People who have lost the right arm above the elbow need an arm that lifts and grips under its own power. This is a gas-powered above-elbow prosthesis with a split hook, for daily work at home and at the bench. The clinic supplies liquefied carbon dioxide, 5.9 MPa at room temperature. The wearer commands the arm with shoulder and chest, and can place it with the sound hand. A held load must stay up without effort, and the forearm must be freeable when the gas runs out. Sweat will reach everything near the stump.

The stump, in its sock, measures 70 × 65 mm and ends 150 mm or more above the elbow's axis. The wearer has a waist belt, 35 × 3 mm, that can carry equipment.

This is a premium aid: function and weight come before cost. The maker is a small precision workshop. Its volume cannot pay for large moulding tools, and one fitter with hand tools must be able to service the arm.

| Target | Value |
|---|---|
| Volume | 50 a year |
| Lift | 1.4 kg in the hook, or 1.8 kg at 305 mm from the elbow |
| Elbow travel | 130°, in 2 s with up to 0.45 kg |
| Elbow held still | bears 111 N at 305 mm |
| Forearm turned about the upper arm; hook turned about the forearm | 160° each |
| Hook | opens 50 mm, pinches with 18 N |
| Full lifts per filling, each with one grip | 100 |
| Elbow axis to hook tip | 360 to 450 mm |
| Elbow and forearm, side to side | 75 mm at most |
| Complete mass, filled | 2.6 kg at most |
| Chest sizes | 900 to 1,050 mm |
| Hook mounting | 1/2-20 UNF stud |

The designer's answer:

**What the elbow has to do**

The lift asks for 1.8 kg × 9.81 × 0.305 m = 5.4 N m. The forearm, wrist and hook add about 1.5 N m, so the drive must give 6.9 N m. The wearer can raise the upper arm and bring the forearm level at any bend, so I need that torque over the whole 130°. Held still, the elbow must bear 111 N × 0.305 m = 34 N m, six times the lift. Lifting and holding are therefore separate problems.

I power only the elbow and the hook. A powered wrist would need a third valve and a third control strap, and the sound hand can turn it. The turntable above the elbow and the wrist are friction joints.

Two filled canisters weigh 2 × (198 + 38) = 472 g. Side by side they are at least 66 mm wide, which would fill the forearm. On a moving arm, liquid would also run into the regulator. They go on the waist belt, necks up, so that only vapour leaves them.

**Lifting with a rack, holding with a tooth**

At 0.7 MPa a 40 mm piston gives 880 N. Through a crank with the same 25 mm stroke, the radius would be 25 / (2 sin 65°) = 13.8 mm. At the ends of travel that leaves 880 × 13.8 × cos 65° = 5.1 N m, which is too little. A rack on a 22-tooth, module 1 pinion keeps its 11 mm arm everywhere: 9.7 N m before losses and about 8.1 after them. The piston pushes along the rack's pitch line, and a hard-anodised guide backs the rack. There is no rod seal. Gravity lowers the arm.

Holding 34 N m on gas alone would take 3.1 kN at the rack, or a 75 mm bore, which is the whole width allowed. Instead a pawl drops into a toothed sector on the axle. The tooth carries 34 N m / 18.2 mm = 1.9 kN, or about 153 MPa of shear on 2.04 × 6 mm, so both pieces are case-hardened 16MnCr5. The notch flanks lean along the pawl's swing, so load cannot cam the tooth out.

The price is steps: eight notches, every 14° from 30° to 128°. Between them and below 30°, only the shut-in gas bears the load. A 9 mm gas piston withdraws the pawl through a light spring. A loaded tooth stays put until the cylinder matches the load, so the forearm does not drop. A pin behind the axle frees the pawl by finger when the gas is gone, once the load is taken off the tooth.

The axle is 42CrMo4 with 7.5 mm squares. If one square took everything, it would see 34,000 / (0.208 × 7.5³) = 388 MPa in shear, and about a twentieth more for the M4 hole in its middle, which the steel bears when hardened and tempered to a yield point of 900 MPa, some 520 in shear. Hardened stainless straps press onto the squares and run into the forearm. Two M3 screws jack each strap off again.

**Two joints that slip on purpose**

Both friction joints use a stud, a flanged bush, disc springs and a lock nut. Pressed like the wrist's, the turntable's paired discs would give 1,170 N at a mean radius of 31.6 mm, which would keep the joint from tipping open up to 37 N m. With the upper arm upright, the holding load gives 111 × 0.314 = 34.9 N m, and the forearm's weight brings it to about 36.4. But load and arm also hang on the springs and take some 120 N off the face, which would leave 33 N m. With the upper arm raised and the elbow bent only 30°, the lever grows to about 0.356 m, and the turntable would tip open at a little over 90 N. That falls short, so the turntable's nut goes a third of a turn further, to the discs' rated load of 748 N. Each pair gives 1,496 N, and (1,496 − 120) × 31.6 mm = 43.5 N m stands against 111 × 0.356 m plus the forearm's weight, about 41 N m, though more preload makes the joint harder to turn, and the springs' tolerance can use up that margin. At the wrist 585 N × 24.9 mm = 14.6 N m stands against 111 × 0.124 = 13.8 N m plus the hook's weight, which leaves almost no margin, and soft discs would use it up. This nut must also go a third of a turn further, to 748 N and 18.6 N m; the model doesn't have that yet. The turntable slips at about 11.5 N m and the wrist at 3, or nearly 4 with its tighter nut.

Pins in arc grooves stop each joint at 180°, so the tubes cannot wind up. The turntable swings 109° inward and 71° outward. The valves sit on the back of the socket, and these stops keep the fully bent forearm clear of the elbow's valve.

**The hook**

Gas closes the hook and a spring opens it. A stepped piston, 22 mm with a 10 mm rod, gives 302 mm² × 0.7 MPa = 211 N, or about 190 N after friction. Less some 45 N of spring, through a 13.6 mm effective arm to linings 87 mm out, the pinch is 145 × 13.6 / 87, about 23 N. The finger swings 41°, which opens the tips by 2 × 84 × sin 20.5° = 59 mm.

The fingers are curved and tapered, so they are investment cast in stainless steel. The die is small enough for this volume. The hook's 1/2-20 stud screws into the wrist housing, and a lock ring sets its angle.

**Gas and commands**

A full lift uses 31 cm³ at 0.8 MPa absolute, about 0.47 g. With tubes and one grip I count 0.6 g, so 76 g gives some 125 cycles.

The regulator feeds 0.7 MPa to both valves. All its gas passes a 0.5 mm jet. If the ball sticks open, 0.196 mm² at 6.0 MPa passes about a quarter of what the 2.5 mm relief seat can blow off at 1.0 MPa (both absolute). A burst disc guards the high-pressure side.

Each valve is a spring-returned spool on its own cable: rest holds, a light pull fills, a full pull vents. Sprung balls on a cam make the change a snap that the wearer can feel. The return spring, of 0.9 mm wire, gives roughly 25 to 40 N. One of 0.85 mm wire would give 20 to 32, and about 30 where the spool must climb back over the cam. The balls take 13 of that and the seals 8, which would leave 9 N for the cable's drag and a seal that sticks. The thicker wire leaves about 15, at the price of a pull 5 to 8 N heavier. An extension spring in each cable takes up further shoulder travel.

The hook's tube crosses the elbow in a sleeve that slides in the forearm. It then rolls in a loop and passes through the hollow wrist spindle.

**Making fifty a year**

The socket and forearm shell are sintered PA12, which needs no mould and gives freely curved walls of 2.5 mm. A closed cup under the stump keeps sweat from the turntable. The elbow frame, the elbow's and hook's pistons and the wrist's ring, spindle and housing are turned and milled aluminium, 7075 for the frame, the hook's piston and the studs of wrist and hook. The gas bores in the elbow frame and hook box are hard anodised, and the lock's and hook's pistons are turned 0.05 mm smaller to allow for it. Straps and the hook's cover are laser cut. Seals, dowels, springs for the pivots, canisters, fittings and buckles are bought.

**Putting it together**

The valves are packed and screwed to the socket. In the elbow frame go piston and rack, lock, pinion (dot to dot), sector, axle and guide. Covers, straps and forearm follow, then the turntable, then the wrist with its hook. The arm joins the socket, whose window lets a spanner reach the turntable nut. Harness and pack come last. Four screws and a tube union free the wrist so that its nut can be taken up.

**Check against the brief**

- Lift: met on paper, 8.1 against 6.9 N m.
- Travel: met, 130°. Two seconds with 0.45 kg: to be tested with the restrictors. I expect only 30° a second with the full load.
- Holding load: missed, since the lock bears it only at the notches. There the turntable stays shut on paper, 43.5 against about 41 N m in its worst pose, provided each pair of discs is measured to give at least 1,420 N; the wrist needs its tighter nut. The lock's strength is to be tested; pawl, forearm shell and wrist ring are my doubts. Notches below 30° would need a longer sector, which runs into the cylinder at full bend, so I ask the buyer: are eight locked positions enough, when anywhere else the holding load pushes the forearm down?
- Held load without effort: shown only for the elbow at its notches. Between them a leak would let the forearm sink to the next notch, and below 30° all the way; it would also loosen the hook's grip; how long the shut-in gas holds must be measured.
- Turning: met, 180° at both joints.
- Hook: opening met, 59 mm; pinch of about 23 N to be tested.
- Lifts per filling: about 125 calculated; leakage to be tested.
- Elbow to tip: met, 406 mm.
- Width: met, 68 mm at the turntable ring.
- Mass: to be weighed. I budget 2,040 g, and the whole harness with its buckles brings the estimate to about 2.3 kg.
- Chest: met, 880 to 1,080 mm.
- Stump: met for a rounded end. The room narrows to its floor, 142.5 mm above the axis, and is at least 72 × 71 mm from 160 to 220 mm.
- Waist belt: met, a loop with 39 × 4 mm clear.
- Hook stud: met, 1/2-20 UNF.
- Freeing without gas: met by the release pin, with the tooth unloaded and a full pull on the elbow's valve to vent the cylinder.
- Sweat: open. The cup shields the turntable, but the valves' springs and ball plungers are bare or merely blackened steel. They must become stainless or coated, and the springs' force and stress be worked out anew.
- Volume and service: met. No large mould is needed, and hand tools reach the drive, the valves and both friction nuts. Cost: not costed.

Other weak spots remain. The hook spring has almost no fatigue margin. The valve springs have less: a full pull brings their wire to about 1,060 MPa of shear, against some 950 in the hook's, so both kinds must be changed at intervals that the bench has to show. The lock's pull rod, the stretch of the spool seals and the elbow spool's return all need trial on the bench. If the elbow's spool hangs at full pull in spite of its stiff spring, the lock stays open and a held load sinks.

I won't release the arm until the turntable and the wrist have stayed shut under 111 N in their worst poses, the lock has borne it and the elbow's spool comes home every time. The model that follows has no lock between the notches or below 30°; that waits for the buyer's answer.

design.py (build123d, millimetres) builds the pieces and their assembly, and ends with product, the parts list, where each made piece names the folder of its shop programs. Its other words: bodies: what moves as one, the first standing still; joins: how the copies of a body hold; joints: a tree, each at 0 in the pose drawn; stops: copies that meet at the end of a range; loops: pins that close a linkage; couples: gears, screws, belts and cables; followers: pushed along until they touch; springs: their two ends; cables: drawn only; order: each copy with the way it comes from, and how far; show: about six seconds of the product at work; stands: false if it is held, hung or bolted down; mounted: what a wall, door or bench holds; carries: the load of its use; yearly: how many are made in a year; spec: the ratings, loads, sizes and flows of such a product; drives: what moves each axis; tools: tool points with their payload. Part 1 of 4:

FILE: design.py
"""Gas-powered above-elbow prosthesis with split hook, harness and twin-canister pack."""
import math
from bisect import bisect
from itertools import accumulate
from typing import NamedTuple

from build123d import *


AXIS_HEIGHT = 38
ARM_LEAN = 12
FLEXION, FLEXION_MOST = 100, 130
WRIST_ROLL = 17
TWIST = 90  # turntable and wrist, each way
# A right arm, with its valves on the back of the socket. Worn, the forearm swings from 109 degrees inward to 71 outward
TURNED_IN = 52  # from the middle of the turntable's travel; both stops keep the fully bent forearm clear of the elbow's valve

# Fits and seals
RUN = 0.04  # running clearance, off the shaft
PRESS, SLIP = 0.02, 0.03  # dowel holes are reamed so much under or over size
BOND, PRINT_BOND = 0.2, 0.5  # glue gaps on the diameter, in metal and in sintered nylon
END_PLAY = 0.1
HARD_COAT = 0.025  # by so much hard anodising thickens a rod, or closes a bore
SMALL_GROOVE, BIG_GROOVE = 1.85, 2.5  # for O-rings of 1.5 and 2 mm cord
TUBE_D, CABLE_D = 3.2, 1.6

# Friction pivots of turntable and wrist: a stud in a flanged bush, under a washer, three layers of disc springs in series and a nut
STUD_D, STUD_PITCH, STUD_THREAD = 10, 1, 14.5
PIVOT_WEB, PIVOT_BORE, PIVOT_SEAT, PIVOT_FLANGE = 6, 12, 14, 1
WASHER_D, WASHER_BORE, WASHER_T = 24, 13, 2.5
LAYERS, DISC_D, DISC_BORE, DISC_T, DISC_FREE = 3, 20, 10.2, 0.8, 1.35
# Discs in a layer, and the height to which the nut presses each
TURN_NEST, TURN_FITTED = 2, 0.94  # 1496 N keep the turntable shut up to 47 N m of tilt, less what load and arm take off, and it slips at 11.5 N m
WRIST_NEST, WRIST_FITTED = 1, 1.05  # 585 N keep the wrist shut up to 15 N m, and it slips at 3 N m
STOP_R, STOP_PIN, STOP_PIN_LENGTH, STOP_GROOVE, STOP_DEPTH, STOP_REACH = 15, 6, 10, 6.4, 3, 2.5

# Turntable; X points to the elbow's back, Y up the arm and Z along the elbow's axis
TURN_X, TURN_FACE, FRICTION_Y = 9, 53.5, 53
FLANGE_D, FLANGE_Y = 67.5, 50
RING_D, RING_Y, SOCKET_Y = 68, 54, 59.5
SPIGOT_D, SPIGOT_Y, STUD_TOP = 63.6, 48.5, 82
SKIRT_D, SKIRT_BORE, SKIRT_TOP = 62.6, 58.6, 69
LINER_D, LINER_BORE, LINER_SPIGOT = 67.2, 59.2, 58.8
KEY_W, KEY_H = 6.6, 3  # a lug of the socket clocks the ring
TUBE_BUSH_D, TUBE_BUSH_LENGTH = 6, 6
SLOT_R, SLOT_W, TUBE_ANGLE = 25, 8.4, 206  # way for the tubes through the ring

# Elbow drive
CYLINDER_D, CYLINDER_Y = 40, (13.5, 47.5)
PISTON_T, PISTON_LOW, PISTON_ROOT = 8.5, 13, 36.5  # for O-ring 36 x 2
BAND_ROOT, BAND_T, BAND_W = 36.85, 1.5, 2.4  # wear band, which keeps the piston's metal off the bore
CHEEK_IN, CHEEK_OUT, SHOULDER_HALF, BARREL_HALF, RIB_Z = 19, 24, 18.8, 12, {1: 6, -1: 12}
FRAME_FILLET = 5
MODULE, TEETH, BACKLASH, PINION_HALF = 1, 22, 0.1, 6
PITCH_R = MODULE * TEETH / 2
CYLINDER_X = PITCH_R  # the piston pushes along the rack's pitch line
RACK_BACK, RACK_LENGTH, RACK_HALF, RACK_SCREW_X, RACK_PLAY = 18, 40.5, 5.9, 15.1, 0.05
AXLE_AF, AXLE_ANGLE, JOURNAL_D, SQUARE = 11.112, -48, 10, 7.5
MARK_D, MARK_DEPTH = 1.2, 0.3  # timing dots on one tooth of the pinion and on its gap in the rack
BROACHED_AF, HUB_D = 11.15, 15.5
BUSH_SEAT, BUSH_FLANGE_D, BUSH_FLANGE_T, BUSH_AF = 16, 22, 3, 20  # the bushes push in by hand, and the covers key their flats
GUIDE_Y, GUIDE_SCREWS, GUIDE_ROOF = (-5, 12.7), [(17, -1.5), (17, 6)], 8
PAD_D, PAD_T, PAD_SPREAD, GUIDE_PAD_X = 7, 3, 10, 23.3
PISTON_Y = PISTON_LOW + PITCH_R * math.radians(FLEXION_MOST - FLEXION)

# Elbow lock
SECTOR_R, SECTOR_END, SECTOR_Z = 19, 10, (6.5, 12.5)
SECTOR_BOSS, SECTOR_BOSS_D, SECTOR_SCREW_ANGLE = 8.1, 7, 210  # a set screw on a flat of the axle takes out the hexagon's play
NOTCHES, NOTCH_STEP, LOCK_LEAST = 8, 14, 30  # it locks from 30 to 128 degrees of flexion
NOTCH_W, NOTCH_DEPTH, NOTCH_LEAN = 2.2, 2, 7  # the flanks lean along the pawl's swing, so that no load cams it out
TOOTH_W, TOOTH_DEPTH = 2.04, 1.6
PAWL_PIVOT, PAWL_ANGLE, PAWL_PIN, PAWL_PIN_LENGTH, PAWL_BOSS = (4.3, -23.9), -24, 6, 45, 8.4
LOCK_X, LOCK_Y, LOCK_TRAVEL = -16, (24, 46), 3.7
LOCK_D, LOCK_ROOT = 9, 6.3  # for a greased O-ring 6 x 1.5
LOCK_HEAD, ROD_D, ROD_BEND, ROD_Y, ROD_REACH = 4.5, 3, 4.5, (34.5, -20), 13.5
GLAND_T, GLAND_SCREW = 1.52, (1, 8.5)
PAWL_SLOT, PAWL_POCKET, PAWL_NOSE_X, PAWL_NOSE_Y = 3.6, 4, -20, (-30.8, -16)  # the rod pulls the pawl in, but pushes it out only through a light spring
# A finger on this pin frees the elbow when the gas is out. It stands behind the axle, where the forearm never comes
RELEASE_AT, RELEASE_Z, RELEASE_D, RELEASE_LENGTH, RELEASE_BOSS, TAIL_ANGLE = (22.5, -13.8), -28.5, 4, 40, 6.6, 43

# Elbow cover and straps
COVER_WALL, COVER_FLAT, COVER_ARCH = 1.8, 26.5, (28, 44)
COVER_SCREWS = [(-7.5, -14), (10, -14)]
COVER_ROWS = [  # front x, y; back x, y; half width; fullness at front and back
    (-24.75, FLANGE_Y, 42.75, FLANGE_Y, 33.75, 2, 2),
    (-24.6, 42, 41.3, 40, 33.4, 2.05, 2.05),
    (-24.4, 34, 39, 27, 32.8, 2.2, 2.2),
    (-24.2, 28, 36.2, 12, 32.5, 2.5, 2.5),
    (-24, 25, 32.6, -5, 32.3, 2.8, 2.8),
    (-24, 23.5, 26.3, -20.7, 32, 3, 3),
    (-24, 22.3, 17.2, -32.3, 32, 3, 3),
    (-24, 21.3, 4.5, -38.5, 31.8, 2.9, 2.9),
    (-24, 20.4, -12, -39.6, 31.3, 2.7, 2.7),
    (-24, 19.5, -27.8, -36, 30.6, 2.5, 2.5)]
SLEEVE_D, SLEEVE_GROMMET, SLEEVE_GRIP = 7, 9, 7
STRAP_Z, STRAP_T, STRAP_SLOPE = 27.2, 3.04, 7
STRAP_HEAD, STRAP_ROOT, STRAP_TIP, STRAP_LENGTH = 37, 22, 14, 84
STRAP_SCREWS, STRAP_SCREW_Z = (22, 52, 80), 32.6  # the first holds the shell's rim
JACK_R = 8  # two M3 screws in these holes under the cap draw a strap off its square
CAP_D, CAP_T = 25, 3

# Forearm and wrist; s runs from the elbow's axis toward the hook
FORE_DROP, FORE_WALL = 11, 2.5
FORE_ROWS = [  # s; underside and top; half width; fullness below and above
    (23, -41, 19, 33, 2.6, 3.5),
    (60, -41, 19.5, 33, 2.5, 3.3),
    (90, -40, 21.5, 32.5, 2.3, 2.8),
    (125, -39.5, 20.5, 30.5, 2.1, 2.3),
    (165, -39.8, 17.8, 28.8, 2, 2)]
SCOOP_S, SCOOP_HALF = (36, 56), 28  # room for the cover when the elbow bends
WRIST_D, WRIST_S, FRICTION_S = 57, (165, 181), 185
WRIST_SKIRT_D, WRIST_SKIRT_S, WRIST_BORE, WRIST_FIT, STEM_S = 50, 150, 42, 0.3, 155
WRIST_SCREWS, WRIST_SCREW_S, WRIST_SCREW_R = (60, 120, 240, 300), 156.5, 28.9  # the wrist comes off for its nut to be taken up
UNION_S = 138  # here the hook's tube parts when the wrist comes off
FRICTION_D, FRICTION_BORE = 55.5, 44
HOUSING_D, HOUSING_NOSE_D, HOUSING_S, NOSE_R = 58, 55, (186.5, 238), 9
HOUSING_THREAD, HOUSING_THREAD_LENGTH, HOUSING_END, HOUSING_WEB = 55, 5.5, 10, 5  # M55 x 1
SPANNER_SPAN, SPANNER_PIN, SPANNER_DEPTH = 22, 4, 3  # face spanners part housing and spindle
HOOK_STUD, HOOK_STUD_PITCH = 12.7, 1.27  # 1/2-20 UNF, the standard stud of terminal devices
LOCK_RING_T = 5  # the hook screws into the housing until its barb stands over the eyelet, and this ring locks it there
EYELET_D, EYELET_FLANGE, EYELET_T = 4.5, 7, 2
NECK_D, NECK_BODY, BOX_S = 26, 6, 250

# Hook; x runs forward from the box's back, z through its cover
BOX_LENGTH, BOX_BACK, BOX_FRONT, BOX_HALF, LID_T = 75, 19.5, 26, 14.5, 1.9
LID_SCREW, LID_PIN, LID_PIN_D, INLET = (42, 6), (5.5, -14.5), 2.5, (15.5, 7)
HOOK_BORE, HOOK_BORE_END, HOOK_ROD, HOOK_ROD_END = 22, 37.5, 10, 53.5
NECK_THREAD, NECK_THREAD_LENGTH, NECK_RECESS = 24, 5.5, 2  # M24 x 1
HOOK_HEAD = (27, 34.5)
FINGER_PIVOT, FIXED_Y, OPENING = (66, -10.5), 12, 41
LEVER, LEVER_ANGLE, LINK, LINK_T, LINK_W, LINK_PIN = 14, 117, 11, 3.04, 6, 3
FINGER_HUB, FINGER_HUB_Z, LEVER_TOP, PIVOT_D, POCKET_FLOOR = 10, (-6, 5), -1.7, 5, -6.3
COLLAR_D, COLLAR_LENGTH = 10.5, 13
STUB_D, STUB_LENGTH, STUB_PIN = 7, 14, 8
FINGER_ROWS = [  # x, z, diameter, and the fixed finger's y
    (86, 0, 8.6, 12), (102, -2.5, 7.6, 13), (115, -6.5, 6.9, 15), (127, -9.5, 6.4, 14), (140, -10.5, 5.9, 8.5),
    (149, -6, 5.5, 0), (153, 5, 5.2, -4.7), (152.5, 15, 4.9, -4.9), (150, 22, 4.6, -4.9)]
GRIP_FLAT, GRIP_FROM, LINING_T, LINING_W = 1.8, 3, 1, 3

SOCKET_WALL = 2.5
SOCKET_ROWS = [  # Y; front and back; half depth; fullness
    (SOCKET_Y, -25, 43, 34, 2), (75, -25.5, 43.5, 34.3, 2), (100, -27, 46, 35.3, 2.1), (130, -29, 49, 37, 2.2),
    (160, -31.5, 50, 38, 2.2), (190, -33, 48, 38, 2.2), (220, -33, 44, 38, 2.2), (250, -32, 39, 37, 2.2),
    (275, -30, 34, 34, 2.2), (293, -26, 28, 28, 2.1), (305, -19, 20, 20, 2), (311, -9, 10, 10, 2)]
BRIM = [(-43, 190), (-33, 197), (-25.5, 210), (-17.5, 225), (-10.5, 245), (-4, 271), (1, 297), (5, 325)]  # the opening faces the body; it is worn over a stump sock
BRIM_SLANT, BRIM_ROLL = 0.35, 3.1
CUP_Y, CUP_D, CUP_RISE, CUP_R = 140, 96, 24, 20  # closed floor under the stump, which keeps sweat from the turntable
WINDOW_Y, WINDOW_W, WINDOW_R, WINDOW_ANGLE = (71, 121), 44, 12, 200  # lets a spanner reach the turntable's nut and fingers the tubes
GROMMET_PANEL, GROMMET_HOLE, GROMMET_D, GROMMET_LIP = 2, 12, 16, 14.5

# Valves; x runs along the spool
VALVE_X, VALVE_HALF, VALVE_H = (-13, 43), 12, 18
VALVE_SCREWS, VALVE_SEAT = [(33, -8.2), (13, 8.2)], 15
# Four O-rings stand still between spacers and part exhaust, cylinder, supply, lock and the lock's exhaust. A ground neck of the spool opens each
VALVE_BORE_D, SEAL_BORE, SEAL_ROOM, SEAL_PITCH, FIRST_SEAL, PORT_D = 6.97, 4, 1.9, 9, 3.5, 1  # for greased O-rings 4 x 1.5, squeezed by a seventh
SEAL_VENT, SEAL_VENT_W = 0.2, 1  # the face behind each end ring is notched, so that a ring which the gas presses down on its neck still lets it out
SEALS = [FIRST_SEAL + k * SEAL_PITCH for k in range(4)]
PORTS = [x + SEAL_PITCH / 2 for x in SEALS[:3]]  # to the cylinder, from the pack, to the lock
SPOOL_D, SPOOL_NECK, SPOOL_RAMP, SPOOL_WAY, SPOOL_FOOT = 4.5, 3.6, 15, 4.9, -11.5
LOCK_SHUTS, LOCK_OPENS, FILL_BAND, VENT_OPENS, SPOOL_STROKE = 0.7, 1.8, (2.4, 4.1), 5.5, 7  # mm of pull
# Here a cam of the spool meets two sprung balls, which add 13 N: a light pull fills, a full pull snaps over to vent.
# Let go from there, however slowly, the spool snaps back past the fill band
SPOOL_FILLS = 3.2
CAM_ROOT, CAM_CREST, PLUNGER_X, PLUNGER_LENGTH, PLUNGER_BALL, PLUNGER_STROKE = 3.3, 0.4, -3.7, 9, 2.5, 0.8
CAM_FLANK, CAM_BACK = 45, 35  # on the way back the spring's 36 N meet 13 N of the balls and 8 N of the seals
SPOOL_COLLAR_BORE, SPOOL_COLLAR, SPRING_ROOM = 7.5, (34.3, 35.5), 9.3  # foot and collar run in reamed holes, so that the seals bear no side load
VALVE_CAP_D, VALVE_CAP_PITCH, VALVE_CAP_THREAD, VALVE_CAP_H, VALVE_CAP_AF, VALVE_CAP_END = 12, 0.75, 5, 20.7, 12, 6.3
CABLE_BALL, CABLE_BEND, CABLE_FLARE = 3.2, 10, 35  # the cable ends in a swaged ball, and leaves over a trumpet of this radius and angle
VALVE_CAP_X = VALVE_X[1] + END_PLAY  # the cap clamps the sleeve before its collar seats
VALVE_SPRING_END = VALVE_CAP_X + VALVE_CAP_H - VALVE_CAP_END
BRACKET_T, TAB_T = 1.21, 2

# Gas pack; x runs along the canisters
PACK_AT, PACK_ANGLE = (-304, 122), 7
CANISTER_D, CANISTER_LENGTH, CANISTER_Y = 33, 97, 21
MANIFOLD_BACK, MANIFOLD_FRONT, MANIFOLD_HALF, MANIFOLD_H = -22, (2.5, -1), 30.5, 39
CANISTER_THREAD, CANISTER_NECK, SEAL_GAP = 12, 9.2, 1.2  # M12 x 1
GALLERY_X, GALLERY_Z, REGULATOR_X, OUTLET_Z = -15.5, 14, -12.5, 21.2
SEAT_D, SEAT_Z, ORIFICE, ORIFICE_Z, BALL_D, BALL_GUIDE = 7, (15.7, 18.7), 1.6, 17.9, 4, 4.3  # soft seat, which the gas presses on its shoulder
PLUG_D, PLUG_HEAD_D, PLUG_HEAD, PLUG_LENGTH, PLUG_POCKET, PLUG_SEAL = 10, 15, 2.5, 11, 7.5, 1.15  # M10 x 1, over O-ring 10 x 1.5
# The plug's nose enters a skirt of the seat, so all gas passes its jet. A ball that sticks open then lets through less than the relief valve blows off
PLUG_NOSE_D, PLUG_NOSE, SEAT_SKIRT, JET_D, JET_Z = 5.5, 15.2, 13.7, 0.5, 12.3
REGULATOR_D, REGULATOR_Z, BALL_LIFT = 12, (22.5, 27.5), 0.6
WELL_D, WELL_Z = 8, 19.7  # the piston lands on the rim of this well, with the orifice wide open
ADJUSTER_D, ADJUSTER_T, ADJUSTER_LENGTH = 14, 2.5, 8.6  # set once and locked; half a turn further, at 0.85 MPa, it meets its stop
BELT_T, BELT_W, BELT_LENGTH, BELT_X, CARRIER_T = 2, 20, 144, 30, 2  # this short belt ties up the spare tube
# The carrier is laid back into a loop for the wearer's waist belt. The pack hangs from it with its necks up, so that only vapour reaches the regulator
CARRIER_LOOP, CARRIER_HALF, WELT_W, WELT_T = (-18, 42), 29.5, 10, 4
BELT_BUCKLE_X, BELT_RIVETS, COUPLING_X, HOSE_SLEEVE_X = 117, (-5, 5), 98, 76
CARRIER_SCREWS = [(-10, -12), (-10, 12)]

# Harness: the ends of each strap on the floor. Back and front strap meet on the shoulder and run down to a strap round the chest
WEBBING_W, WEBBING_T, CROSS_W = 25, 1.5, 12
CHEST_Y, CHEST_X, CHEST_BUCKLE, CHEST_LAP, CHEST_FOLD = 470, (-440, 50), -40, 130, 2.25  # it lies folded flat, and takes a chest of 880 to 1080 mm
APEX, LEFT_END, RIGHT_END = (-138, 241), (-329, CHEST_Y), (-117, CHEST_Y)
SUSPENSION_END, STAY_END, ANCHOR_R, ANCHOR_SCREWS = (-128, 306), (-70, CHEST_Y), 6, 3  # two straps hold the socket, screwed on where they cross
CONTROL_ENDS, LIFT_ENDS = ((-32, 394), (35, CHEST_Y)), ((-150, 385), (-415, CHEST_Y))  # the hook's strap pulls from the chest and the elbow's across the back
HANGER_LENGTH, STRAP_TAIL = 70, 35  # each cable hangs on a short strap, whose buckle sets it 35 mm either way
# A spring between cable and hanger takes up the shoulder's travel once the spool is home: 40 mm of pull come to 80 N
GIVE_WIRE, GIVE_D, GIVE_COILS, GIVE_LENGTH, HANGER_EYE = 1.8, 16, 19, 62, 6
GIVE_LOOP, GIVE_CONE = 9, 2  # at each end so many coils close in to a small loop, which bears the bending
GIVE_AIMS = ((-88, 14), (-28, 14))  # heading and rise of each, from its hanger toward its valve
CROSS_ENDS, SHOULDER_PAD, SHOULDER_PAD_D = ((-186, 281), (-153, 314)), (-168.5, 293), 44


class Spring(NamedTuple):
    wire: float
    outer: float
    coils: float
    free: float
    fitted: float


# Springs
DRILL_POINT = 0.3  # height of a 118 degree point, in diameters
BALL_Z = ORIFICE_Z + DRILL_POINT * ORIFICE - BALL_D * math.hypot(0.5, DRILL_POINT)
LOCK_SPRING = Spring(0.7, 8.4, 6, 30, LOCK_Y[1] - LOCK_HEAD - LOCK_Y[0])
PAWL_SPRING = Spring(0.35, 3.8, 8, 13.7, 8.2)  # its 4.2 N draw the tooth only when the cylinder bears the load to within 1 N m
VALVE_SPRING = Spring(0.9, 7.2, 12, 33.5, VALVE_SPRING_END - SPOOL_COLLAR[1])
HOOK_SPRING = Spring(1.2, 14, 8, 54, HOOK_HEAD[0] + NECK_RECESS)
REGULATOR_SPRING = Spring(1.5, 10.4, 2.5, 12.2, MANIFOLD_H - ADJUSTER_T - REGULATOR_Z[1])
BALL_SPRING = Spring(0.4, 3.8, 6, 9, 7.2)


# Features that many pieces share

UP, DOWN, FORWARD, BACKWARD, NORTH, SOUTH = (0, 0, 1), (0, 0, -1), (1, 0, 0), (-1, 0, 0), (0, 1, 0), (0, -1, 0)
STANDING = (Align.CENTER, Align.CENTER, Align.MIN)
COUNTERSINK = 2.24  # head of ISO 10642, in diameters


class Bore(NamedTuple):
    """A hole of kind drill, flat (flat bottom), bored (flat and finished), ream or tap. deep: drilled depth under a reamer or tap; sink: countersink."""
    at: tuple
    along: tuple
    d: float
    depth: float
    kind: str = "drill"
    deep: float = 0
    pitch: float = 0
    sink: float = 0

    @property
    def pilot(self):
        d = round(self.d + 0.001 - {"tap": self.pitch, "ream": 0.2, "bored": 0.2}.get(self.kind, 0), 1)
        return d if d <= 13 else math.floor(2 * d) / 2


def polar(radius, angle, centre=(0, 0)):
    return centre[0] + radius * math.cos(math.radians(angle)), centre[1] + radius * math.sin(math.radians(angle))


def outline(points):
    """A sketch through (x, y) corners; a third number rounds that corner."""
    with BuildSketch() as sketch:
        Polygon(*[p[:2] for p in points], align=None)
        for x, y, radius in (p for p in points if len(p) > 2):
            fillet(sketch.vertices().sort_by_distance((x, y, 0))[0], radius)
    return sketch.sketch


def slab(sketch, low, high, plane=Plane.XY, mode=Mode.ADD):
    """Extrudes a sketch between two heights over a plane."""
    extrude(plane.offset(low) * sketch, high - low, mode=mode)


def turned(outside, inside=None, plane=Plane.XY, mode=Mode.ADD):
    """Revolves (diameter, z) corners, both lists rising in z, about the plane's normal."""
    inside = inside or [(0, outside[0][1]), (0, outside[-1][1])]
    corners = dict.fromkeys((p[0] / 2, *p[1:]) for p in [*outside, *reversed(inside)])
    revolve(plane * (Plane.XZ * outline(list(corners))), Axis(plane.origin, plane.z_dir), mode=mode)


def rod(d, low, high, plane=Plane.XY, mode=Mode.ADD):
    turned([(d, low), (d, high)], plane=plane, mode=mode)


def groove(*grooves, plane=Plane.XY):
    """Cuts outside grooves, each (root diameter, z, width)."""
    for root, z, width in grooves:
        turned([(root + 20, z), (root + 20, z + width)], [(root, z), (root, z + width)], plane, Mode.SUBTRACT)


def drill(*bores):
    for b in bores:
        mouth = [(b.sink, 0), (b.d, (b.sink - b.d) / 2)] if b.sink else [(b.d, 0)]
        pilot = [(b.pilot, b.depth), (b.pilot, b.deep)] if b.deep > b.depth else []
        point = [] if b.kind != "drill" and not b.deep else [(0, max(b.depth, b.deep) + DRILL_POINT * b.pilot)]
        turned([*mouth, (b.d, b.depth), *pilot, *point], plane=Plane(b.at, z_dir=b.along), mode=Mode.SUBTRACT)


def arc_slot(radius, start, end, width):
    with BuildSketch() as sketch:
        with BuildLine():
            arc = CenterArc((0, 0), radius, start, end - start)
        SlotArc(arc, width)
    return sketch.sketch


def hexagon(flats):
    with BuildSketch() as sketch:
        RegularPolygon(flats / 2, 6, major_radius=False)
    return sketch.sketch


def lever_outline(hub_d, end_d, reach, angle):
    lean = math.degrees(math.acos((hub_d - end_d) / 2 / reach))
    hub, end = ([polar(d / 2, angle + a, at) for a in (-lean, middle, lean)] for d, at, middle in ((hub_d, (0, 0), 180), (end_d, polar(reach, angle), 0)))
    with BuildSketch() as sketch:
        with BuildLine():
            ThreePointArc(*hub)
            ThreePointArc(*end)
            Line(hub[0], end[0])
            Line(hub[2], end[2])
        make_face()
    return sketch.sketch


def oblong(x0, x1, half, radius=0):
    return outline([(x, y, radius)[:3 if radius else 2] for x, y in ((x0, -half), (x1, -half), (x1, half), (x0, half))])


# Sculpted shells. A row is an oval across the XY plane: its two ends, its half height, and its fullness at each end

def half_oval(row, side, base=0):
    a, b = Vector(*row[:2], base), Vector(*row[2:4], base)
    fine = []
    for k in range(401):
        across, rise, power = math.cos(k * math.pi / 400), abs(round(math.sin(k * math.pi / 400), 12)), 2 / row[5 if k < 200 else 6]
        fine.append((a + b) / 2 + (a - b) / 2 * math.copysign(abs(across) ** power, across) + Vector(0, 0, (side * row[4] - base) * rise**power))
    run = [0, *accumulate((q - p).length for p, q in zip(fine, fine[1:]))]
    spots = [(bisect(run, s := run[-1] * k / 12) - 1, s) for k in range(1, 12)]
    points = [a, *(fine[i] + (fine[i + 1] - fine[i]) * ((s - run[i]) / (run[i + 1] - run[i])) for i, s in spots), b]
    return Edge.make_spline(points, [Vector(0, 0, way * side * run[-1] / 12) for way in (1, -1)], parameters=list(range(13)), scale=False)


def faired(rows, count=20):
    """Rows at even steps, on curves that pass through the given ones and never overshoot them."""
    steps = [max(math.dist(a[:2], b[:2]), math.dist(a[2:4], b[2:4])) for a, b in zip(rows, rows[1:])]
    rates = [[(v - u) / h for u, v in zip(a, b)] for a, b, h in zip(rows, rows[1:], steps)]
    slopes = [rates[0], *([2 * p * q / (p + q) if p * q > 0 else 0 for p, q in zip(a, b)] for a, b in zip(rates, rates[1:])), rates[-1]]
    starts, out = [0, *accumulate(steps)], []
    for s in (starts[-1] * i / (count - 1) for i in range(count)):
        k = min(bisect(starts, s), len(steps)) - 1
        t, h = (s - starts[k]) / steps[k], steps[k]
        out.append(tuple((1 + 2 * t) * (1 - t) ** 2 * a + t * (1 - t) ** 2 * h * p + t * t * (3 - 2 * t) * b + t * t * (t - 1) * h * q
                         for a, b, p, q in zip(rows[k], rows[k + 1], slopes[k], slopes[k + 1])))
    return out


def hollow(rows, wall, past=(1, 1)):
    """The rows of the room inside a wall; each end runs on by past."""
    out = []
    for k, row in enumerate(rows):
        before, after = rows[max(k - 1, 0)], rows[min(k + 1, len(rows) - 1)]
        on = -past[0] if k == 0 else past[1] if k == len(rows) - 1 else 0
        ends = []
        for i in (0, 2):
            end, way = Vector(*row[i:i + 2]), (Vector(*after[i:i + 2]) - Vector(*before[i:i + 2])).normalized()
            inward = way.cross(Vector(UP))
            inward *= math.copysign(1, inward.dot(Vector(*row[2 - i:4 - i]) - end))
            ends += tuple(end + inward * wall + way * on)[:2]
        run = (math.dist(before[:2], after[:2]) + math.dist(before[2:4], after[2:4])) / 2
        out.append((*ends, row[4] - wall * run / math.hypot(run, after[4] - before[4]), *row[5:]))
    return out


def skin(rows, side=0, base=0):
    """A smooth solid through rows; side 1 or -1 gives the half that stands on z = base."""
    if side:
        return Solid.make_loft([Wire([half_oval(r, side, base), Edge.make_line((*r[:2], base), (*r[2:4], base))]) for r in faired(rows)])
    return Solid.make_loft([Wire([half_oval(r, 1), half_oval(r, -1)]) for r in faired(rows)])


def make_spring(spring):
    with BuildPart() as coil:
        bore = spring.outer - 2 * spring.wire
        turned([(spring.outer, 0), (spring.outer, spring.fitted)], [(bore, 0), (bore, spring.fitted)])
    return coil.part


# Turntable and elbow

TURN_PLANE = Plane((TURN_X, 0, 0), x_dir=FORWARD, z_dir=NORTH)
RING_PLACE = TURN_PLANE.location * Rot(0, 0, -TURNED_IN)
CYLINDER_PLANE = Plane((CYLINDER_X, 0, 0), x_dir=FORWARD, z_dir=NORTH)
STOP_SWEEP = TWIST - math.degrees((STOP_GROOVE - STOP_PIN) / 2 / STOP_R)
TUBE_AT = polar(SLOT_R, TUBE_ANGLE)
SHAFT_D, JOURNAL_END = PIVOT_BORE - RUN, PIVOT_WEB + PIVOT_FLANGE + WASHER_T - 0.2  # the journal runs through the bush and centres the washer

RING = [(RING_D - 0.8, RING_Y), (RING_D, RING_Y + 0.4), (RING_D, SOCKET_Y), (SKIRT_D, SOCKET_Y), (SKIRT_D, SKIRT_TOP - 0.6), (SKIRT_D - 1.2, SKIRT_TOP)]
RING_INSIDE = [(PIVOT_SEAT, RING_Y), (PIVOT_SEAT, RING_Y + PIVOT_WEB - 0.3), (PIVOT_SEAT + 0.6, RING_Y + PIVOT_WEB),
               (SKIRT_BORE, RING_Y + PIVOT_WEB), (SKIRT_BORE, SKIRT_TOP)]
RING_GROOVE = (SKIRT_D - 1.6, SOCKET_Y + 3.5, 2)  # keys the resin
RING_SLOT = (SLOT_R, 180 - TWIST, TUBE_ANGLE + TWIST, SLOT_W)
RING_KEYWAY = oblong(SKIRT_BORE / 2 - 4, SKIRT_D / 2 + 4, KEY_W / 2)
RING_PIN = Bore((STOP_R, 0, RING_Y + PIVOT_WEB), DOWN, STOP_PIN - PRESS, PIVOT_WEB + 1, "ream", PIVOT_WEB + 2)


def make_turntable_ring():
    with BuildPart() as ring:
        turned(RING, RING_INSIDE)
        groove(RING_GROOVE)
        slab(arc_slot(*RING_SLOT), RING_Y, RING_Y + PIVOT_WEB, mode=Mode.SUBTRACT)
        slab(RING_KEYWAY, SKIRT_TOP - KEY_H, SKIRT_TOP, mode=Mode.SUBTRACT)
        drill(RING_PIN)
    return ring.part


def make_friction_disc():
    with BuildPart() as disc:
        with BuildSketch():
            Circle(LINER_D / 2)
            Circle(LINER_BORE / 2, mode=Mode.SUBTRACT)
        extrude(amount=RING_Y - FRICTION_Y)
    return disc.part


FRAME_FOOT = -29
FRAME_TOP = [(SPIGOT_D, SPIGOT_Y), (SPIGOT_D, FLANGE_Y), (FLANGE_D, FLANGE_Y), (FLANGE_D, FRICTION_Y - 0.3), (FLANGE_D - 0.6, FRICTION_Y),
             (LINER_SPIGOT, FRICTION_Y), (LINER_SPIGOT, TURN_FACE), (SHAFT_D, TURN_FACE, 0.5),
             (SHAFT_D, RING_Y + JOURNAL_END - 1), (STUD_D, RING_Y + JOURNAL_END), (STUD_D, STUD_TOP - 0.8), (STUD_D - 1.6, STUD_TOP)]
FRAME_CYLINDER = [(CYLINDER_D + 1, FRAME_FOOT), (CYLINDER_D + 1, CYLINDER_Y[0]), (CYLINDER_D, CYLINDER_Y[0] + 1.2), (CYLINDER_D, CYLINDER_Y[1])]


def under_flange(front, back, corners):
    """An outline that hangs from the flange with a fillet at each side."""
    reach = FRAME_FILLET + 1
    return outline([(back + reach, FLANGE_Y), (front - reach, FLANGE_Y), (front - reach, SPIGOT_Y), (front, SPIGOT_Y, FRAME_FILLET),
                    *corners, (back, SPIGOT_Y, FRAME_FILLET), (back + reach, SPIGOT_Y)])


BARREL_X, SHOULDER_X, RIB_X = (CYLINDER_X - CYLINDER_D / 2 - 1.4, CYLINDER_X + CYLINDER_D / 2 + 1.5), 29, LOCK_X - LOCK_D / 2 - 1.3
CHEEK = (-5, 22, [(-5, 17, 6), (-11.5, 8, 10), (-11.5, -17, 5), (2, FRAME_FOOT, 5), (7.5, FRAME_FOOT, 5), (21, -3, 8)])
SHOULDER, BARREL = ((BARREL_X[0], back, [(BARREL_X[0], CYLINDER_Y[0]), (back, CYLINDER_Y[0])]) for back in (SHOULDER_X, BARREL_X[1]))
RIB = (RIB_X, 0, [(RIB_X, LOCK_Y[0]), (0, LOCK_Y[0])])
THROUGH_CHEEKS = 2 * CHEEK_OUT + 1
FRAME_SEATS = [Bore((0, 0, CHEEK_OUT), DOWN, BUSH_SEAT, THROUGH_CHEEKS, "ream", THROUGH_CHEEKS + 1),
               Bore((*PAWL_PIVOT, CHEEK_OUT), DOWN, PAWL_PIN + SLIP, THROUGH_CHEEKS, "ream", THROUGH_CHEEKS + 1)]
FRAME_SIDES = {side: [*(Bore((x, y, side * CHEEK_OUT), (0, 0, -side), 3, 6, "tap", 8, 0.5) for x, y in COVER_SCREWS),
                      *(Bore((x, y, side * CHEEK_OUT), (0, 0, -side), 3.4, 6, sink=3 * COUNTERSINK) for x, y in GUIDE_SCREWS)] for side in (1, -1)}
FRAME_VENT = Bore((LOCK_X, LOCK_Y[0] + 8, RIB_Z[1]), DOWN, 2, 4)
FRAME_LOCK = [Bore((LOCK_X, LOCK_Y[0], 0), NORTH, LOCK_D, LOCK_Y[1] - LOCK_Y[0], "bored", sink=LOCK_D + 0.5),
              Bore((LOCK_X + GLAND_SCREW[0], LOCK_Y[0], -GLAND_SCREW[1]), NORTH, 3, 6, "tap", 8, 0.5)]
FRAME_PORTS = [Bore((LOCK_X, TURN_FACE, 0), SOUTH, 5, 4.5, "tap", 8, 0.8),
               Bore((TURN_X + TUBE_AT[0], TURN_FACE, -TUBE_AT[1]), SOUTH, TUBE_BUSH_D + 0.1, 10)]
FRAME_INLET = [Bore((TURN_X, STUD_TOP, 0), SOUTH, 5, 5, "tap", 7, 0.8), Bore((TURN_X, STUD_TOP, 0), SOUTH, 3.5, STUD_TOP - CYLINDER_Y[1] + 1)]


def make_elbow_frame():
    with BuildPart() as frame:
        slab(under_flange(*CHEEK), -CHEEK_OUT, CHEEK_OUT)
        slab(under_flange(*SHOULDER), -SHOULDER_HALF, SHOULDER_HALF)
        slab(under_flange(*BARREL), -BARREL_HALF, BARREL_HALF)
        slab(under_flange(*RIB), -RIB_Z[-1], RIB_Z[1])
        slab(oblong(-CYLINDER_D, CYLINDER_D, CHEEK_IN), FRAME_FOOT, CYLINDER_Y[0], TURN_PLANE, Mode.SUBTRACT)
        rod(SPIGOT_D, FRAME_FOOT - 1, FLANGE_Y, TURN_PLANE, Mode.INTERSECT)
        turned(FRAME_TOP, plane=TURN_PLANE)
        turned(FRAME_CYLINDER, plane=CYLINDER_PLANE, mode=Mode.SUBTRACT)
        slab(arc_slot(STOP_R, -STOP_SWEEP, STOP_SWEEP, STOP_GROOVE), TURN_FACE - STOP_DEPTH, TURN_FACE, TURN_PLANE, Mode.SUBTRACT)
        drill(*FRAME_SEATS, *FRAME_SIDES[1], *FRAME_SIDES[-1], FRAME_VENT, *FRAME_LOCK, *FRAME_PORTS, *FRAME_INLET)
    return frame.part


PISTON_D = CYLINDER_D - 0.5
PISTON = [(PISTON_D - 0.8, 0), (PISTON_D, 0.4), (PISTON_D, PISTON_T - 0.6), (PISTON_D - 1.2, PISTON_T)]
PISTON_GROOVES = [(BAND_ROOT, 1.1, BIG_GROOVE), (PISTON_ROOT, 4.7, BIG_GROOVE)]
PISTON_PAD_DEPTH = 2
PISTON_SEAL_SEAT = Bore((RACK_SCREW_X - CYLINDER_X, 0, 0), UP, 5.4, 0.8, "flat")  # O-ring 3 x 1 shuts the screw's hole against the rack
PISTON_HOLES = [Bore((RACK_SCREW_X - CYLINDER_X, 0, PISTON_T), DOWN, 3.2, PISTON_T + 0.5, sink=3 * COUNTERSINK),
                *(Bore((0, y, PISTON_T), DOWN, PAD_D + BOND, PISTON_PAD_DEPTH, "flat") for y in (-PAD_SPREAD, PAD_SPREAD))]


def make_elbow_piston():
    with BuildPart() as piston:
        turned(PISTON)
        groove(*PISTON_GROOVES)
        drill(*PISTON_HOLES, PISTON_SEAL_SEAT)
    return piston.part


def make_stop_pad():
    with BuildPart() as pad:
        Cylinder(PAD_D / 2, PAD_T, align=STANDING)
    return pad.part


PRESSURE_ANGLE = math.radians(20)
RACK_PITCH = math.pi * MODULE
RACK_GAPS = [(PITCH_R * math.radians(AXLE_ANGLE) - PISTON_Y) % RACK_PITCH - k * RACK_PITCH for k in range(2, 14)]
RACK_BLANK = outline([(PITCH_R - MODULE, -RACK_LENGTH), (RACK_BACK, -RACK_LENGTH), (RACK_BACK, 0), (PITCH_R - MODULE, 0)])
RACK_TAP = Bore((RACK_SCREW_X, 0, 0), SOUTH, 3, 8.5, "tap", 10.5, 0.5)
RACK_MARK = Bore((PITCH_R + 3, PITCH_R * math.radians(AXLE_ANGLE) - PISTON_Y, RACK_HALF), DOWN, MARK_D, MARK_DEPTH)


def make_rack():
    half_gap = [(PITCH_R + x, RACK_PITCH / 4 - x * math.tan(PRESSURE_ANGLE)) for x in (-1.25 * MODULE, 1.25 * MODULE)]
    with BuildPart() as rack:
        with BuildSketch() as section:
            add(RACK_BLANK)
            with Locations(*[(0, y) for y in RACK_GAPS]):
                Polygon(*[(x, -y) for x, y in half_gap], *reversed(half_gap), align=None, mode=Mode.SUBTRACT)
        extrude(amount=RACK_HALF, both=True)
        drill(RACK_TAP, RACK_MARK)
    return rack.part


GUIDE_PLANE = Plane((0, 0, 0), x_dir=FORWARD, z_dir=NORTH)
GUIDE_HALF, GUIDE_LEG = CHEEK_IN - 0.05, SECTOR_Z[1] + 0.5
GUIDE_SIDE = [(28.5, 11, 5), (22.5, GUIDE_HALF, 2), (8.5, GUIDE_HALF), (8.5, 9.3), (RACK_BACK + RACK_PLAY, 9.3, 3.3)]
GUIDE = [*GUIDE_SIDE, *((x, -y, *r) for x, y, *r in reversed(GUIDE_SIDE))]  # backs the rack; the piston lands on a pad in its web when the elbow is fully bent
GUIDE_ROOM = [(4, -GUIDE_LEG), (21.5, -GUIDE_LEG, 3.3), (21.5, -PINION_HALF, 3.3), (4, -PINION_HALF)]  # the sector meets its roof when the elbow is straight
GUIDE_POCKET = Bore((GUIDE_PAD_X, GUIDE_Y[1], 0), SOUTH, PAD_D + 0.6, GUIDE_Y[1] + PAD_T - PISTON_LOW, "flat")
GUIDE_TAPS = {side: [Bore((x, y, side * GUIDE_HALF), (0, 0, -side), 3, 7, "tap", 8, 0.5) for x, y in GUIDE_SCREWS] for side in (1, -1)}


def make_rack_guide():
    with BuildPart() as guide:
        slab(outline(GUIDE), *GUIDE_Y, GUIDE_PLANE)
        slab(outline(GUIDE_ROOM), GUIDE_Y[0], GUIDE_ROOF, GUIDE_PLANE, Mode.SUBTRACT)
        drill(GUIDE_POCKET, *GUIDE_TAPS[1], *GUIDE_TAPS[-1])
    return guide.part


HUB_END = CHEEK_IN - END_PLAY
TIP_D = 2 * (PITCH_R + MODULE)
PINION = [(HUB_D - 0.8, -HUB_END), (HUB_D, 0.4 - HUB_END), (HUB_D, -PINION_HALF), (TIP_D, -PINION_HALF), (TIP_D, PINION_HALF),
          (HUB_D, PINION_HALF), (HUB_D, SECTOR_Z[0] - END_PLAY)]
PINION_MARK = Bore((PITCH_R - 2, 0, PINION_HALF), DOWN, MARK_D, MARK_DEPTH)


def tooth_gap():
    """The room between two involute teeth, about the x axis."""
    base, root = PITCH_R * math.cos(PRESSURE_ANGLE), PITCH_R - 1.25 * MODULE
    involute = lambda r: math.tan(math.acos(base / r)) - math.acos(base / r)
    spread = lambda r: math.degrees((RACK_PITCH + 2 * BACKLASH) / (4 * PITCH_R) + involute(r) - involute(PITCH_R))
    flank = [polar(r, spread(r)) for r in (base + (TIP_D / 2 + 0.1 - base) * (k / 5) ** 2 for k in range(6))]
    foot = polar(root, spread(base))
    with BuildSketch() as gap:
        with BuildLine():
            Polyline((root, 0), foot, flank[0])
            Spline(*flank)
            Line(flank[-1], (TIP_D / 2 + 0.1, 0))
            mirror(about=Plane.XZ)
        make_face()
    return gap.sketch


def make_pinion():
    with BuildPart() as pinion:
        turned(PINION)
        with BuildSketch():
            with PolarLocations(0, TEETH, 180 / TEETH):
                add(tooth_gap())
            add(hexagon(BROACHED_AF))
        extrude(amount=CHEEK_IN, both=True, mode=Mode.SUBTRACT)
        drill(PINION_MARK)
    return pinion.part


AXLE_END = STRAP_Z + STRAP_T - 0.14
AXLE_HALF = [(13, HUB_END - 1), (11, HUB_END), (JOURNAL_D - RUN, HUB_END), (JOURNAL_D - RUN, AXLE_END - 0.4), (JOURNAL_D - RUN - 0.8, AXLE_END)]
AXLE = [*((d, -z) for d, z in reversed(AXLE_HALF)), *AXLE_HALF]
AXLE_TAPS = [Bore((0, 0, side * AXLE_END), (0, 0, -side), 4, 8.5, "tap", 11, 0.7) for side in (1, -1)]


def make_axle():
    with BuildPart() as axle:
        slab(hexagon(AXLE_AF), -AXLE_END, AXLE_END)
        turned(AXLE, mode=Mode.INTERSECT)
        with BuildSketch(Plane.XY.offset(STRAP_Z), -Plane.XY.offset(-STRAP_Z)):  # squares for the straps
            Circle(JOURNAL_D)
            Rectangle(SQUARE, SQUARE, mode=Mode.SUBTRACT)
        extrude(amount=STRAP_T, mode=Mode.SUBTRACT)
        drill(*AXLE_TAPS)
    return axle.part


BUSH_D, BUSH_FOOT = BUSH_SEAT - RUN / 2, CHEEK_IN - CHEEK_OUT
AXLE_BUSH = [(BUSH_D - 0.8, BUSH_FOOT), (BUSH_D, BUSH_FOOT + 0.4), (BUSH_D, 0), (BUSH_FLANGE_D, 0), (BUSH_FLANGE_D, BUSH_FLANGE_T)]
BUSH_HOLE = Bore((0, 0, BUSH_FOOT), UP, JOURNAL_D, BUSH_FLANGE_T - BUSH_FOOT + 1, "ream", BUSH_FLANGE_T - BUSH_FOOT + 3, sink=JOURNAL_D + 0.8)


def bush_flange(spare=0):
    with BuildSketch() as sketch:
        Circle(BUSH_FLANGE_D / 2 + spare)
        Rectangle(2 * BUSH_FLANGE_D, BUSH_AF + 2 * spare, mode=Mode.INTERSECT)
    return sketch.sketch


def make_axle_bush():
    with BuildPart() as bush:
        turned(AXLE_BUSH)
        slab(bush_flange(), BUSH_FOOT, BUSH_FLANGE_T, mode=Mode.INTERSECT)
        drill(BUSH_HOLE)
    return bush.part


NOTCH_FIRST = 270 + PAWL_ANGLE - AXLE_ANGLE - FLEXION + LOCK_LEAST
SECTOR_ENDS = (NOTCH_FIRST - SECTOR_END, NOTCH_FIRST + NOTCH_STEP * (NOTCHES - 1) + SECTOR_END)
SECTOR_HUB = (HUB_D, SECTOR_BOSS_D, SECTOR_BOSS, SECTOR_SCREW_ANGLE)
SECTOR_SCREW_R, SECTOR_SCREW_Z = SECTOR_BOSS + SECTOR_BOSS_D / 2, (SECTOR_Z[1] + HUB_END) / 2
SECTOR_TAP = Bore((*polar(SECTOR_SCREW_R, SECTOR_SCREW_ANGLE), SECTOR_SCREW_Z), (*polar(-1, SECTOR_SCREW_ANGLE), 0), 4, 8, "tap", 9.5, 0.7)


def sector_outline():
    start, end = SECTOR_ENDS
    flare = math.degrees(math.acos(HUB_D / 2 / SECTOR_R))
    with BuildSketch() as sketch:
        with BuildLine():
            rim = CenterArc((0, 0), SECTOR_R, start, end - start)
            flanks = [Line(rim @ 0, polar(HUB_D / 2, start - flare)), Line(rim @ 1, polar(HUB_D / 2, end + flare))]
            ThreePointArc(flanks[0] @ 1, (0, HUB_D / 2), flanks[1] @ 1)
        make_face()
    return sketch.sketch


def notches():
    with BuildSketch() as sketch:
        with PolarLocations(SECTOR_R, NOTCHES, NOTCH_FIRST, NOTCH_STEP * NOTCHES):
            RectangleRounded(2 * NOTCH_DEPTH, NOTCH_W, 0.85, -NOTCH_LEAN)
    return sketch.sketch


def make_lock_sector():
    with BuildPart() as sector:
        slab(sector_outline(), *SECTOR_Z)
        slab(lever_outline(*SECTOR_HUB), SECTOR_Z[1], HUB_END)
        slab(notches(), *SECTOR_Z, mode=Mode.SUBTRACT)
        slab(hexagon(BROACHED_AF), SECTOR_Z[0], HUB_END, mode=Mode.SUBTRACT)
        drill(SECTOR_TAP)
    return sector.part


PAWL_PLACE = Pos(*PAWL_PIVOT) * Rot(0, 0, PAWL_ANGLE)
PAWL_ARM = Vector(LOCK_X, ROD_Y[1]) - Vector(PAWL_PIVOT)
PAWL_SWING = PAWL_ARM.get_angle(PAWL_ARM + Vector(SOUTH) * LOCK_TRAVEL)
TOOTH_AT = (Vector(polar(SECTOR_R, 270 + PAWL_ANGLE)) - Vector(PAWL_PIVOT)).rotate(Axis.Z, -PAWL_ANGLE)
TOOTH_SIDE = [(TOOTH_W / 2, -TOOTH_AT.Y, 0.85), (TOOTH_W / 2, TOOTH_DEPTH - 0.3), (TOOTH_W / 2 - 0.3, TOOTH_DEPTH)]

TOOTH = [(*tuple((PAWL_PLACE * Pos(TOOTH_AT) * Pos(side * half + rise * math.tan(math.radians(NOTCH_LEAN)), rise)).position)[:2], *r)
         for side in (1, -1) for half, rise, *r in TOOTH_SIDE[::side]]
PAWL_TAIL = [(*polar(RELEASE_BOSS / 2**0.5, TAIL_ANGLE + turn, RELEASE_AT), 3.2) for turn in (-45, 45)]
PAWL = [(*polar(-5.2, PAWL_ANGLE, PAWL_PIVOT), 1.7), *TOOTH, (-13.4, PAWL_NOSE_Y[1]), (PAWL_NOSE_X, PAWL_NOSE_Y[1], 2), (PAWL_NOSE_X, PAWL_NOSE_Y[0], 2.5),
        (8, PAWL_NOSE_Y[0], 25), *PAWL_TAIL, (11.5, -19.3, 15), (2.5, -19.3, 3)]
PAWL_SLOT_X, PAWL_SLOT_Y, PAWL_FLOOR = LOCK_X + 0.2, ROD_Y[1] - 0.2, ROD_Y[1] - ROD_D / 2 - PAWL_SPRING.fitted  # the rod lies against the slot's upper end
PAWL_SPRING_HOLE = Bore((PAWL_SLOT_X, PAWL_NOSE_Y[1], sum(SECTOR_Z) / 2), SOUTH, PAWL_POCKET, PAWL_NOSE_Y[1] - PAWL_FLOOR, "flat")
PAWL_RELEASE = Bore((*RELEASE_AT, SECTOR_Z[1]), DOWN, RELEASE_D - PRESS, 7, "ream", 8)
PAWL_HOLE = Bore((*PAWL_PIVOT, HUB_END), DOWN, PAWL_PIN + SLIP, HUB_END - SECTOR_Z[0] + 1, "ream", HUB_END - SECTOR_Z[0] + 2)


def pawl_slot():
    with BuildSketch() as sketch:
        SlotCenterPoint((PAWL_SLOT_X, PAWL_SLOT_Y - LOCK_TRAVEL / 2), (PAWL_SLOT_X, PAWL_SLOT_Y), PAWL_SLOT)
    return sketch.sketch


def make_pawl():
    with BuildPart() as pawl:
        slab(outline(PAWL), *SECTOR_Z)
        rod(PAWL_BOSS, SECTOR_Z[1], HUB_END, Plane(PAWL_PLACE))
        slab(pawl_slot(), *SECTOR_Z, mode=Mode.SUBTRACT)
        drill(PAWL_HOLE, PAWL_RELEASE, PAWL_SPRING_HOLE)
    return pawl.part


PAWL_SLEEVE_D = 9.525
PAWL_SLEEVE = [(PAWL_SLEEVE_D, -HUB_END), (PAWL_SLEEVE_D, SECTOR_Z[0] - END_PLAY)]
PAWL_SLEEVE_HOLE = Bore((0, 0, PAWL_SLEEVE[1][1]), DOWN, PAWL_PIN + 0.1, HUB_END + SECTOR_Z[0] + 1)


def make_pawl_sleeve():
    with BuildPart() as sleeve:
        turned(PAWL_SLEEVE)
        drill(PAWL_SLEEVE_HOLE)
    return sleeve.part


LAND_D = LOCK_D - RUN - 2 * HARD_COAT
LOCK_FOOT = LOCK_Y[0] + LOCK_TRAVEL
LOCK_PISTON = [(5.4, LOCK_FOOT), (6, LOCK_FOOT + 0.3), (6, LOCK_Y[1] - LOCK_HEAD), (LAND_D, LOCK_Y[1] - LOCK_HEAD), (LAND_D, LOCK_Y[1] - 0.7), (LAND_D - 0.7, LOCK_Y[1])]
LOCK_GROOVE = (LOCK_ROOT, LOCK_Y[1] - (LOCK_HEAD + SMALL_GROOVE) / 2, SMALL_GROOVE)
LOCK_TAP = Bore((0, 0, LOCK_FOOT), UP, ROD_D, ROD_Y[0] - LOCK_FOOT + 0.8, "tap", ROD_Y[0] - LOCK_FOOT + 1.8, 0.5)


def make_lock_piston():
    with BuildPart() as piston:
        turned(LOCK_PISTON)
        groove(LOCK_GROOVE)
        drill(LOCK_TAP)
    return piston.part


def make_lock_rod():
    with BuildPart() as pull_rod:
        with BuildLine() as path:
            FilletPolyline((0, ROD_Y[0], 0), (0, ROD_Y[1], 0), (0, ROD_Y[1], ROD_REACH), radius=ROD_BEND)
        with BuildSketch(Plane((0, ROD_Y[0], 0), z_dir=SOUTH)):
            Circle(ROD_D / 2)
        sweep(path=path.line)
    return pull_rod.part


GLAND = [(-5, -5, 2.5), (5, -5, 2.5), (5, GLAND_SCREW[1] + 3.3, 2.5), (-3, GLAND_SCREW[1] + 3.3, 2.5), (-5, 4, 5)]


def make_gland():
    with BuildPart() as gland:
        with BuildSketch():
            add(outline(GLAND))
            Circle(ROD_D / 2 + 0.15, mode=Mode.SUBTRACT)
            with Locations(GLAND_SCREW):
                Circle(3.4 / 2, mode=Mode.SUBTRACT)
        extrude(amount=GLAND_T)
    return gland.part


SLEEVE_AT, SLEEVE_WAY = (-21, 35.5, 14.3), Vector(-0.75, -0.55, 0.35).normalized()


def cheek_cut(side, inset):
    """All that lies outside a flat cheek and the slope that arches over it."""
    flat, (start, end) = COVER_FLAT - inset, COVER_ARCH
    corners = [(-60, flat), (start, flat, 12), (end + 10, flat + (FLANGE_D / 2 - COVER_FLAT) * (end + 10 - start) / (end - start)), (end + 10, 50), (-60, 50)]
    return Solid.extrude((Plane.YZ.offset(-60) * outline([(y, side * z, *r) for y, z, *r in corners])).face(), (120, 0, 0))


def cover_half(side):
    top, lip = COVER_ROWS[-1][:2], COVER_ROWS[-1][2:4]
    front_wall = Solid.extrude((Plane.XY.offset(-40) * outline([(-40, top[1] + 4), (-40, lip[1] - 6), (lip[0] + COVER_WALL, lip[1] - 6), (top[0] + COVER_WALL + 0.5, top[1] + 4)])).face(), (0, 0, 80))
    room = skin(hollow(COVER_ROWS, COVER_WALL, (1, 0)), side, -side) - front_wall - cheek_cut(side, COVER_WALL)
    cheek = Plane((0, 0, 0), x_dir=FORWARD, z_dir=(0, 0, side))
    with BuildPart() as cover:
        add(skin(COVER_ROWS, side))
        add(cheek_cut(side, 0), mode=Mode.SUBTRACT)
        add(room, mode=Mode.SUBTRACT)
        rod(SPIGOT_D + 0.5, SPIGOT_Y - 6, FLANGE_Y + 1, TURN_PLANE, Mode.SUBTRACT)
        rod(12, 0, CHEEK_OUT + 0.3, cheek.shift_origin((*PAWL_PIVOT, 0)), Mode.SUBTRACT)  # clears the pawl's lugs
        rod(PAWL_PIN - 2, PAWL_PIN_LENGTH / 2 + 0.3, CHEEK_OUT + 1, cheek.shift_origin((*PAWL_PIVOT, 0)))  # keeps the pawl's pin in
        for x, y in COVER_SCREWS:  # bosses that bear on the frame
            rod(8, CHEEK_OUT, COVER_FLAT - 0.5, cheek.shift_origin((x, y, 0)))
        slab(bush_flange(0.3), 0, COVER_FLAT + 1, cheek, Mode.SUBTRACT)
        drill(*(Bore((x, y, side * COVER_FLAT), (0, 0, -side), 3.4, 4, sink=3 * COUNTERSINK) for x, y in COVER_SCREWS))
        if side > 0:
            rod(SLEEVE_GROMMET + 0.1, -8, 8, Plane(SLEEVE_AT, z_dir=SLEEVE_WAY), Mode.SUBTRACT)
        else:  # the release pin stands out through this slot
            arm = Vector(RELEASE_AT) - Vector(PAWL_PIVOT)
            start = math.degrees(math.atan2(arm.Y, arm.X))
            slab(Pos(*PAWL_PIVOT) * arc_slot(arm.length, start - 1, start + PAWL_SWING + 1, RELEASE_D + 1), -COVER_FLAT - 1, 0, mode=Mode.SUBTRACT)
    return cover.part


def make_outer_cover():
    return cover_half(1)


def make_inner_cover():
    return cover_half(-1)


SQUARE_HOLE, SQUARE_ANGLE = SQUARE - 0.01, 45  # each square is ground to a light press in its strap, so that it has no play and needs no bond
STRAP_TAPS = [Bore((*at, STRAP_T), DOWN, 3, STRAP_T + 1, "tap", STRAP_T + 2, 0.5)
              for at in (*((x, 0) for x in STRAP_SCREWS), *(polar(side * JACK_R, SQUARE_ANGLE) for side in (1, -1)))]
SQUARE_RELIEFS = [Bore((*polar(SQUARE_HOLE / 2**0.5, SQUARE_ANGLE + 45 + 90 * k), STRAP_T), DOWN, 1, STRAP_T + 1) for k in range(4)]  # run-out for the grinding pin


def strap_outline(spare=0):
    with BuildSketch() as sketch:
        Polygon((0, -STRAP_ROOT / 2 - spare), (STRAP_LENGTH, -STRAP_TIP / 2 - spare), (STRAP_LENGTH, STRAP_TIP / 2 + spare), (0, STRAP_ROOT / 2 + spare), align=None)
        Circle(STRAP_HEAD / 2 + spare)
        fillet(sketch.vertices().filter_by_position(Axis.X, 5, STRAP_HEAD / 2), STRAP_HEAD / 2)
        with Locations((STRAP_LENGTH, 0)):
            Circle(STRAP_TIP / 2 + spare)
    return sketch.sketch


def make_strap():
    with BuildPart() as strap:
        with BuildSketch():
            add(strap_outline())
            Rectangle(SQUARE_HOLE, SQUARE_HOLE, SQUARE_ANGLE, mode=Mode.SUBTRACT)
        extrude(amount=STRAP_T)
        drill(*STRAP_TAPS, *SQUARE_RELIEFS)
    return strap.part


CAP = [(CAP_D, 0), (CAP_D, 1), (CAP_D - 10, CAP_T, 8), (10, CAP_T)]
CAP_HOLE = Bore((0, 0, CAP_T), DOWN, 4.3, CAP_T + 1, sink=4 * COUNTERSINK)


def make_pivot_cap():
    with BuildPart() as cap:
        turned(CAP)
        drill(CAP_HOLE)
    return cap.part


# Forearm and wrist

WRIST_PLANE = Plane((0, -FORE_DROP, 0), x_dir=UP, z_dir=BACKWARD)
STRAP_PLACE = Rot(0, 0, 180 + STRAP_SLOPE)
STRAP_BED = (31, STRAP_LENGTH + 10, 24)
STRAP_PLANES = {side: Plane((0, 0, 0), x_dir=(*polar(1, 180 + STRAP_SLOPE), 0), z_dir=(0, 0, side)) for side in (1, -1)}
WRIST_SEATS = [Rot(0, 0, angle) * Pos(WRIST_SCREW_R, 0, WRIST_SCREW_S) * Rot(0, 90, 0) for angle in WRIST_SCREWS]
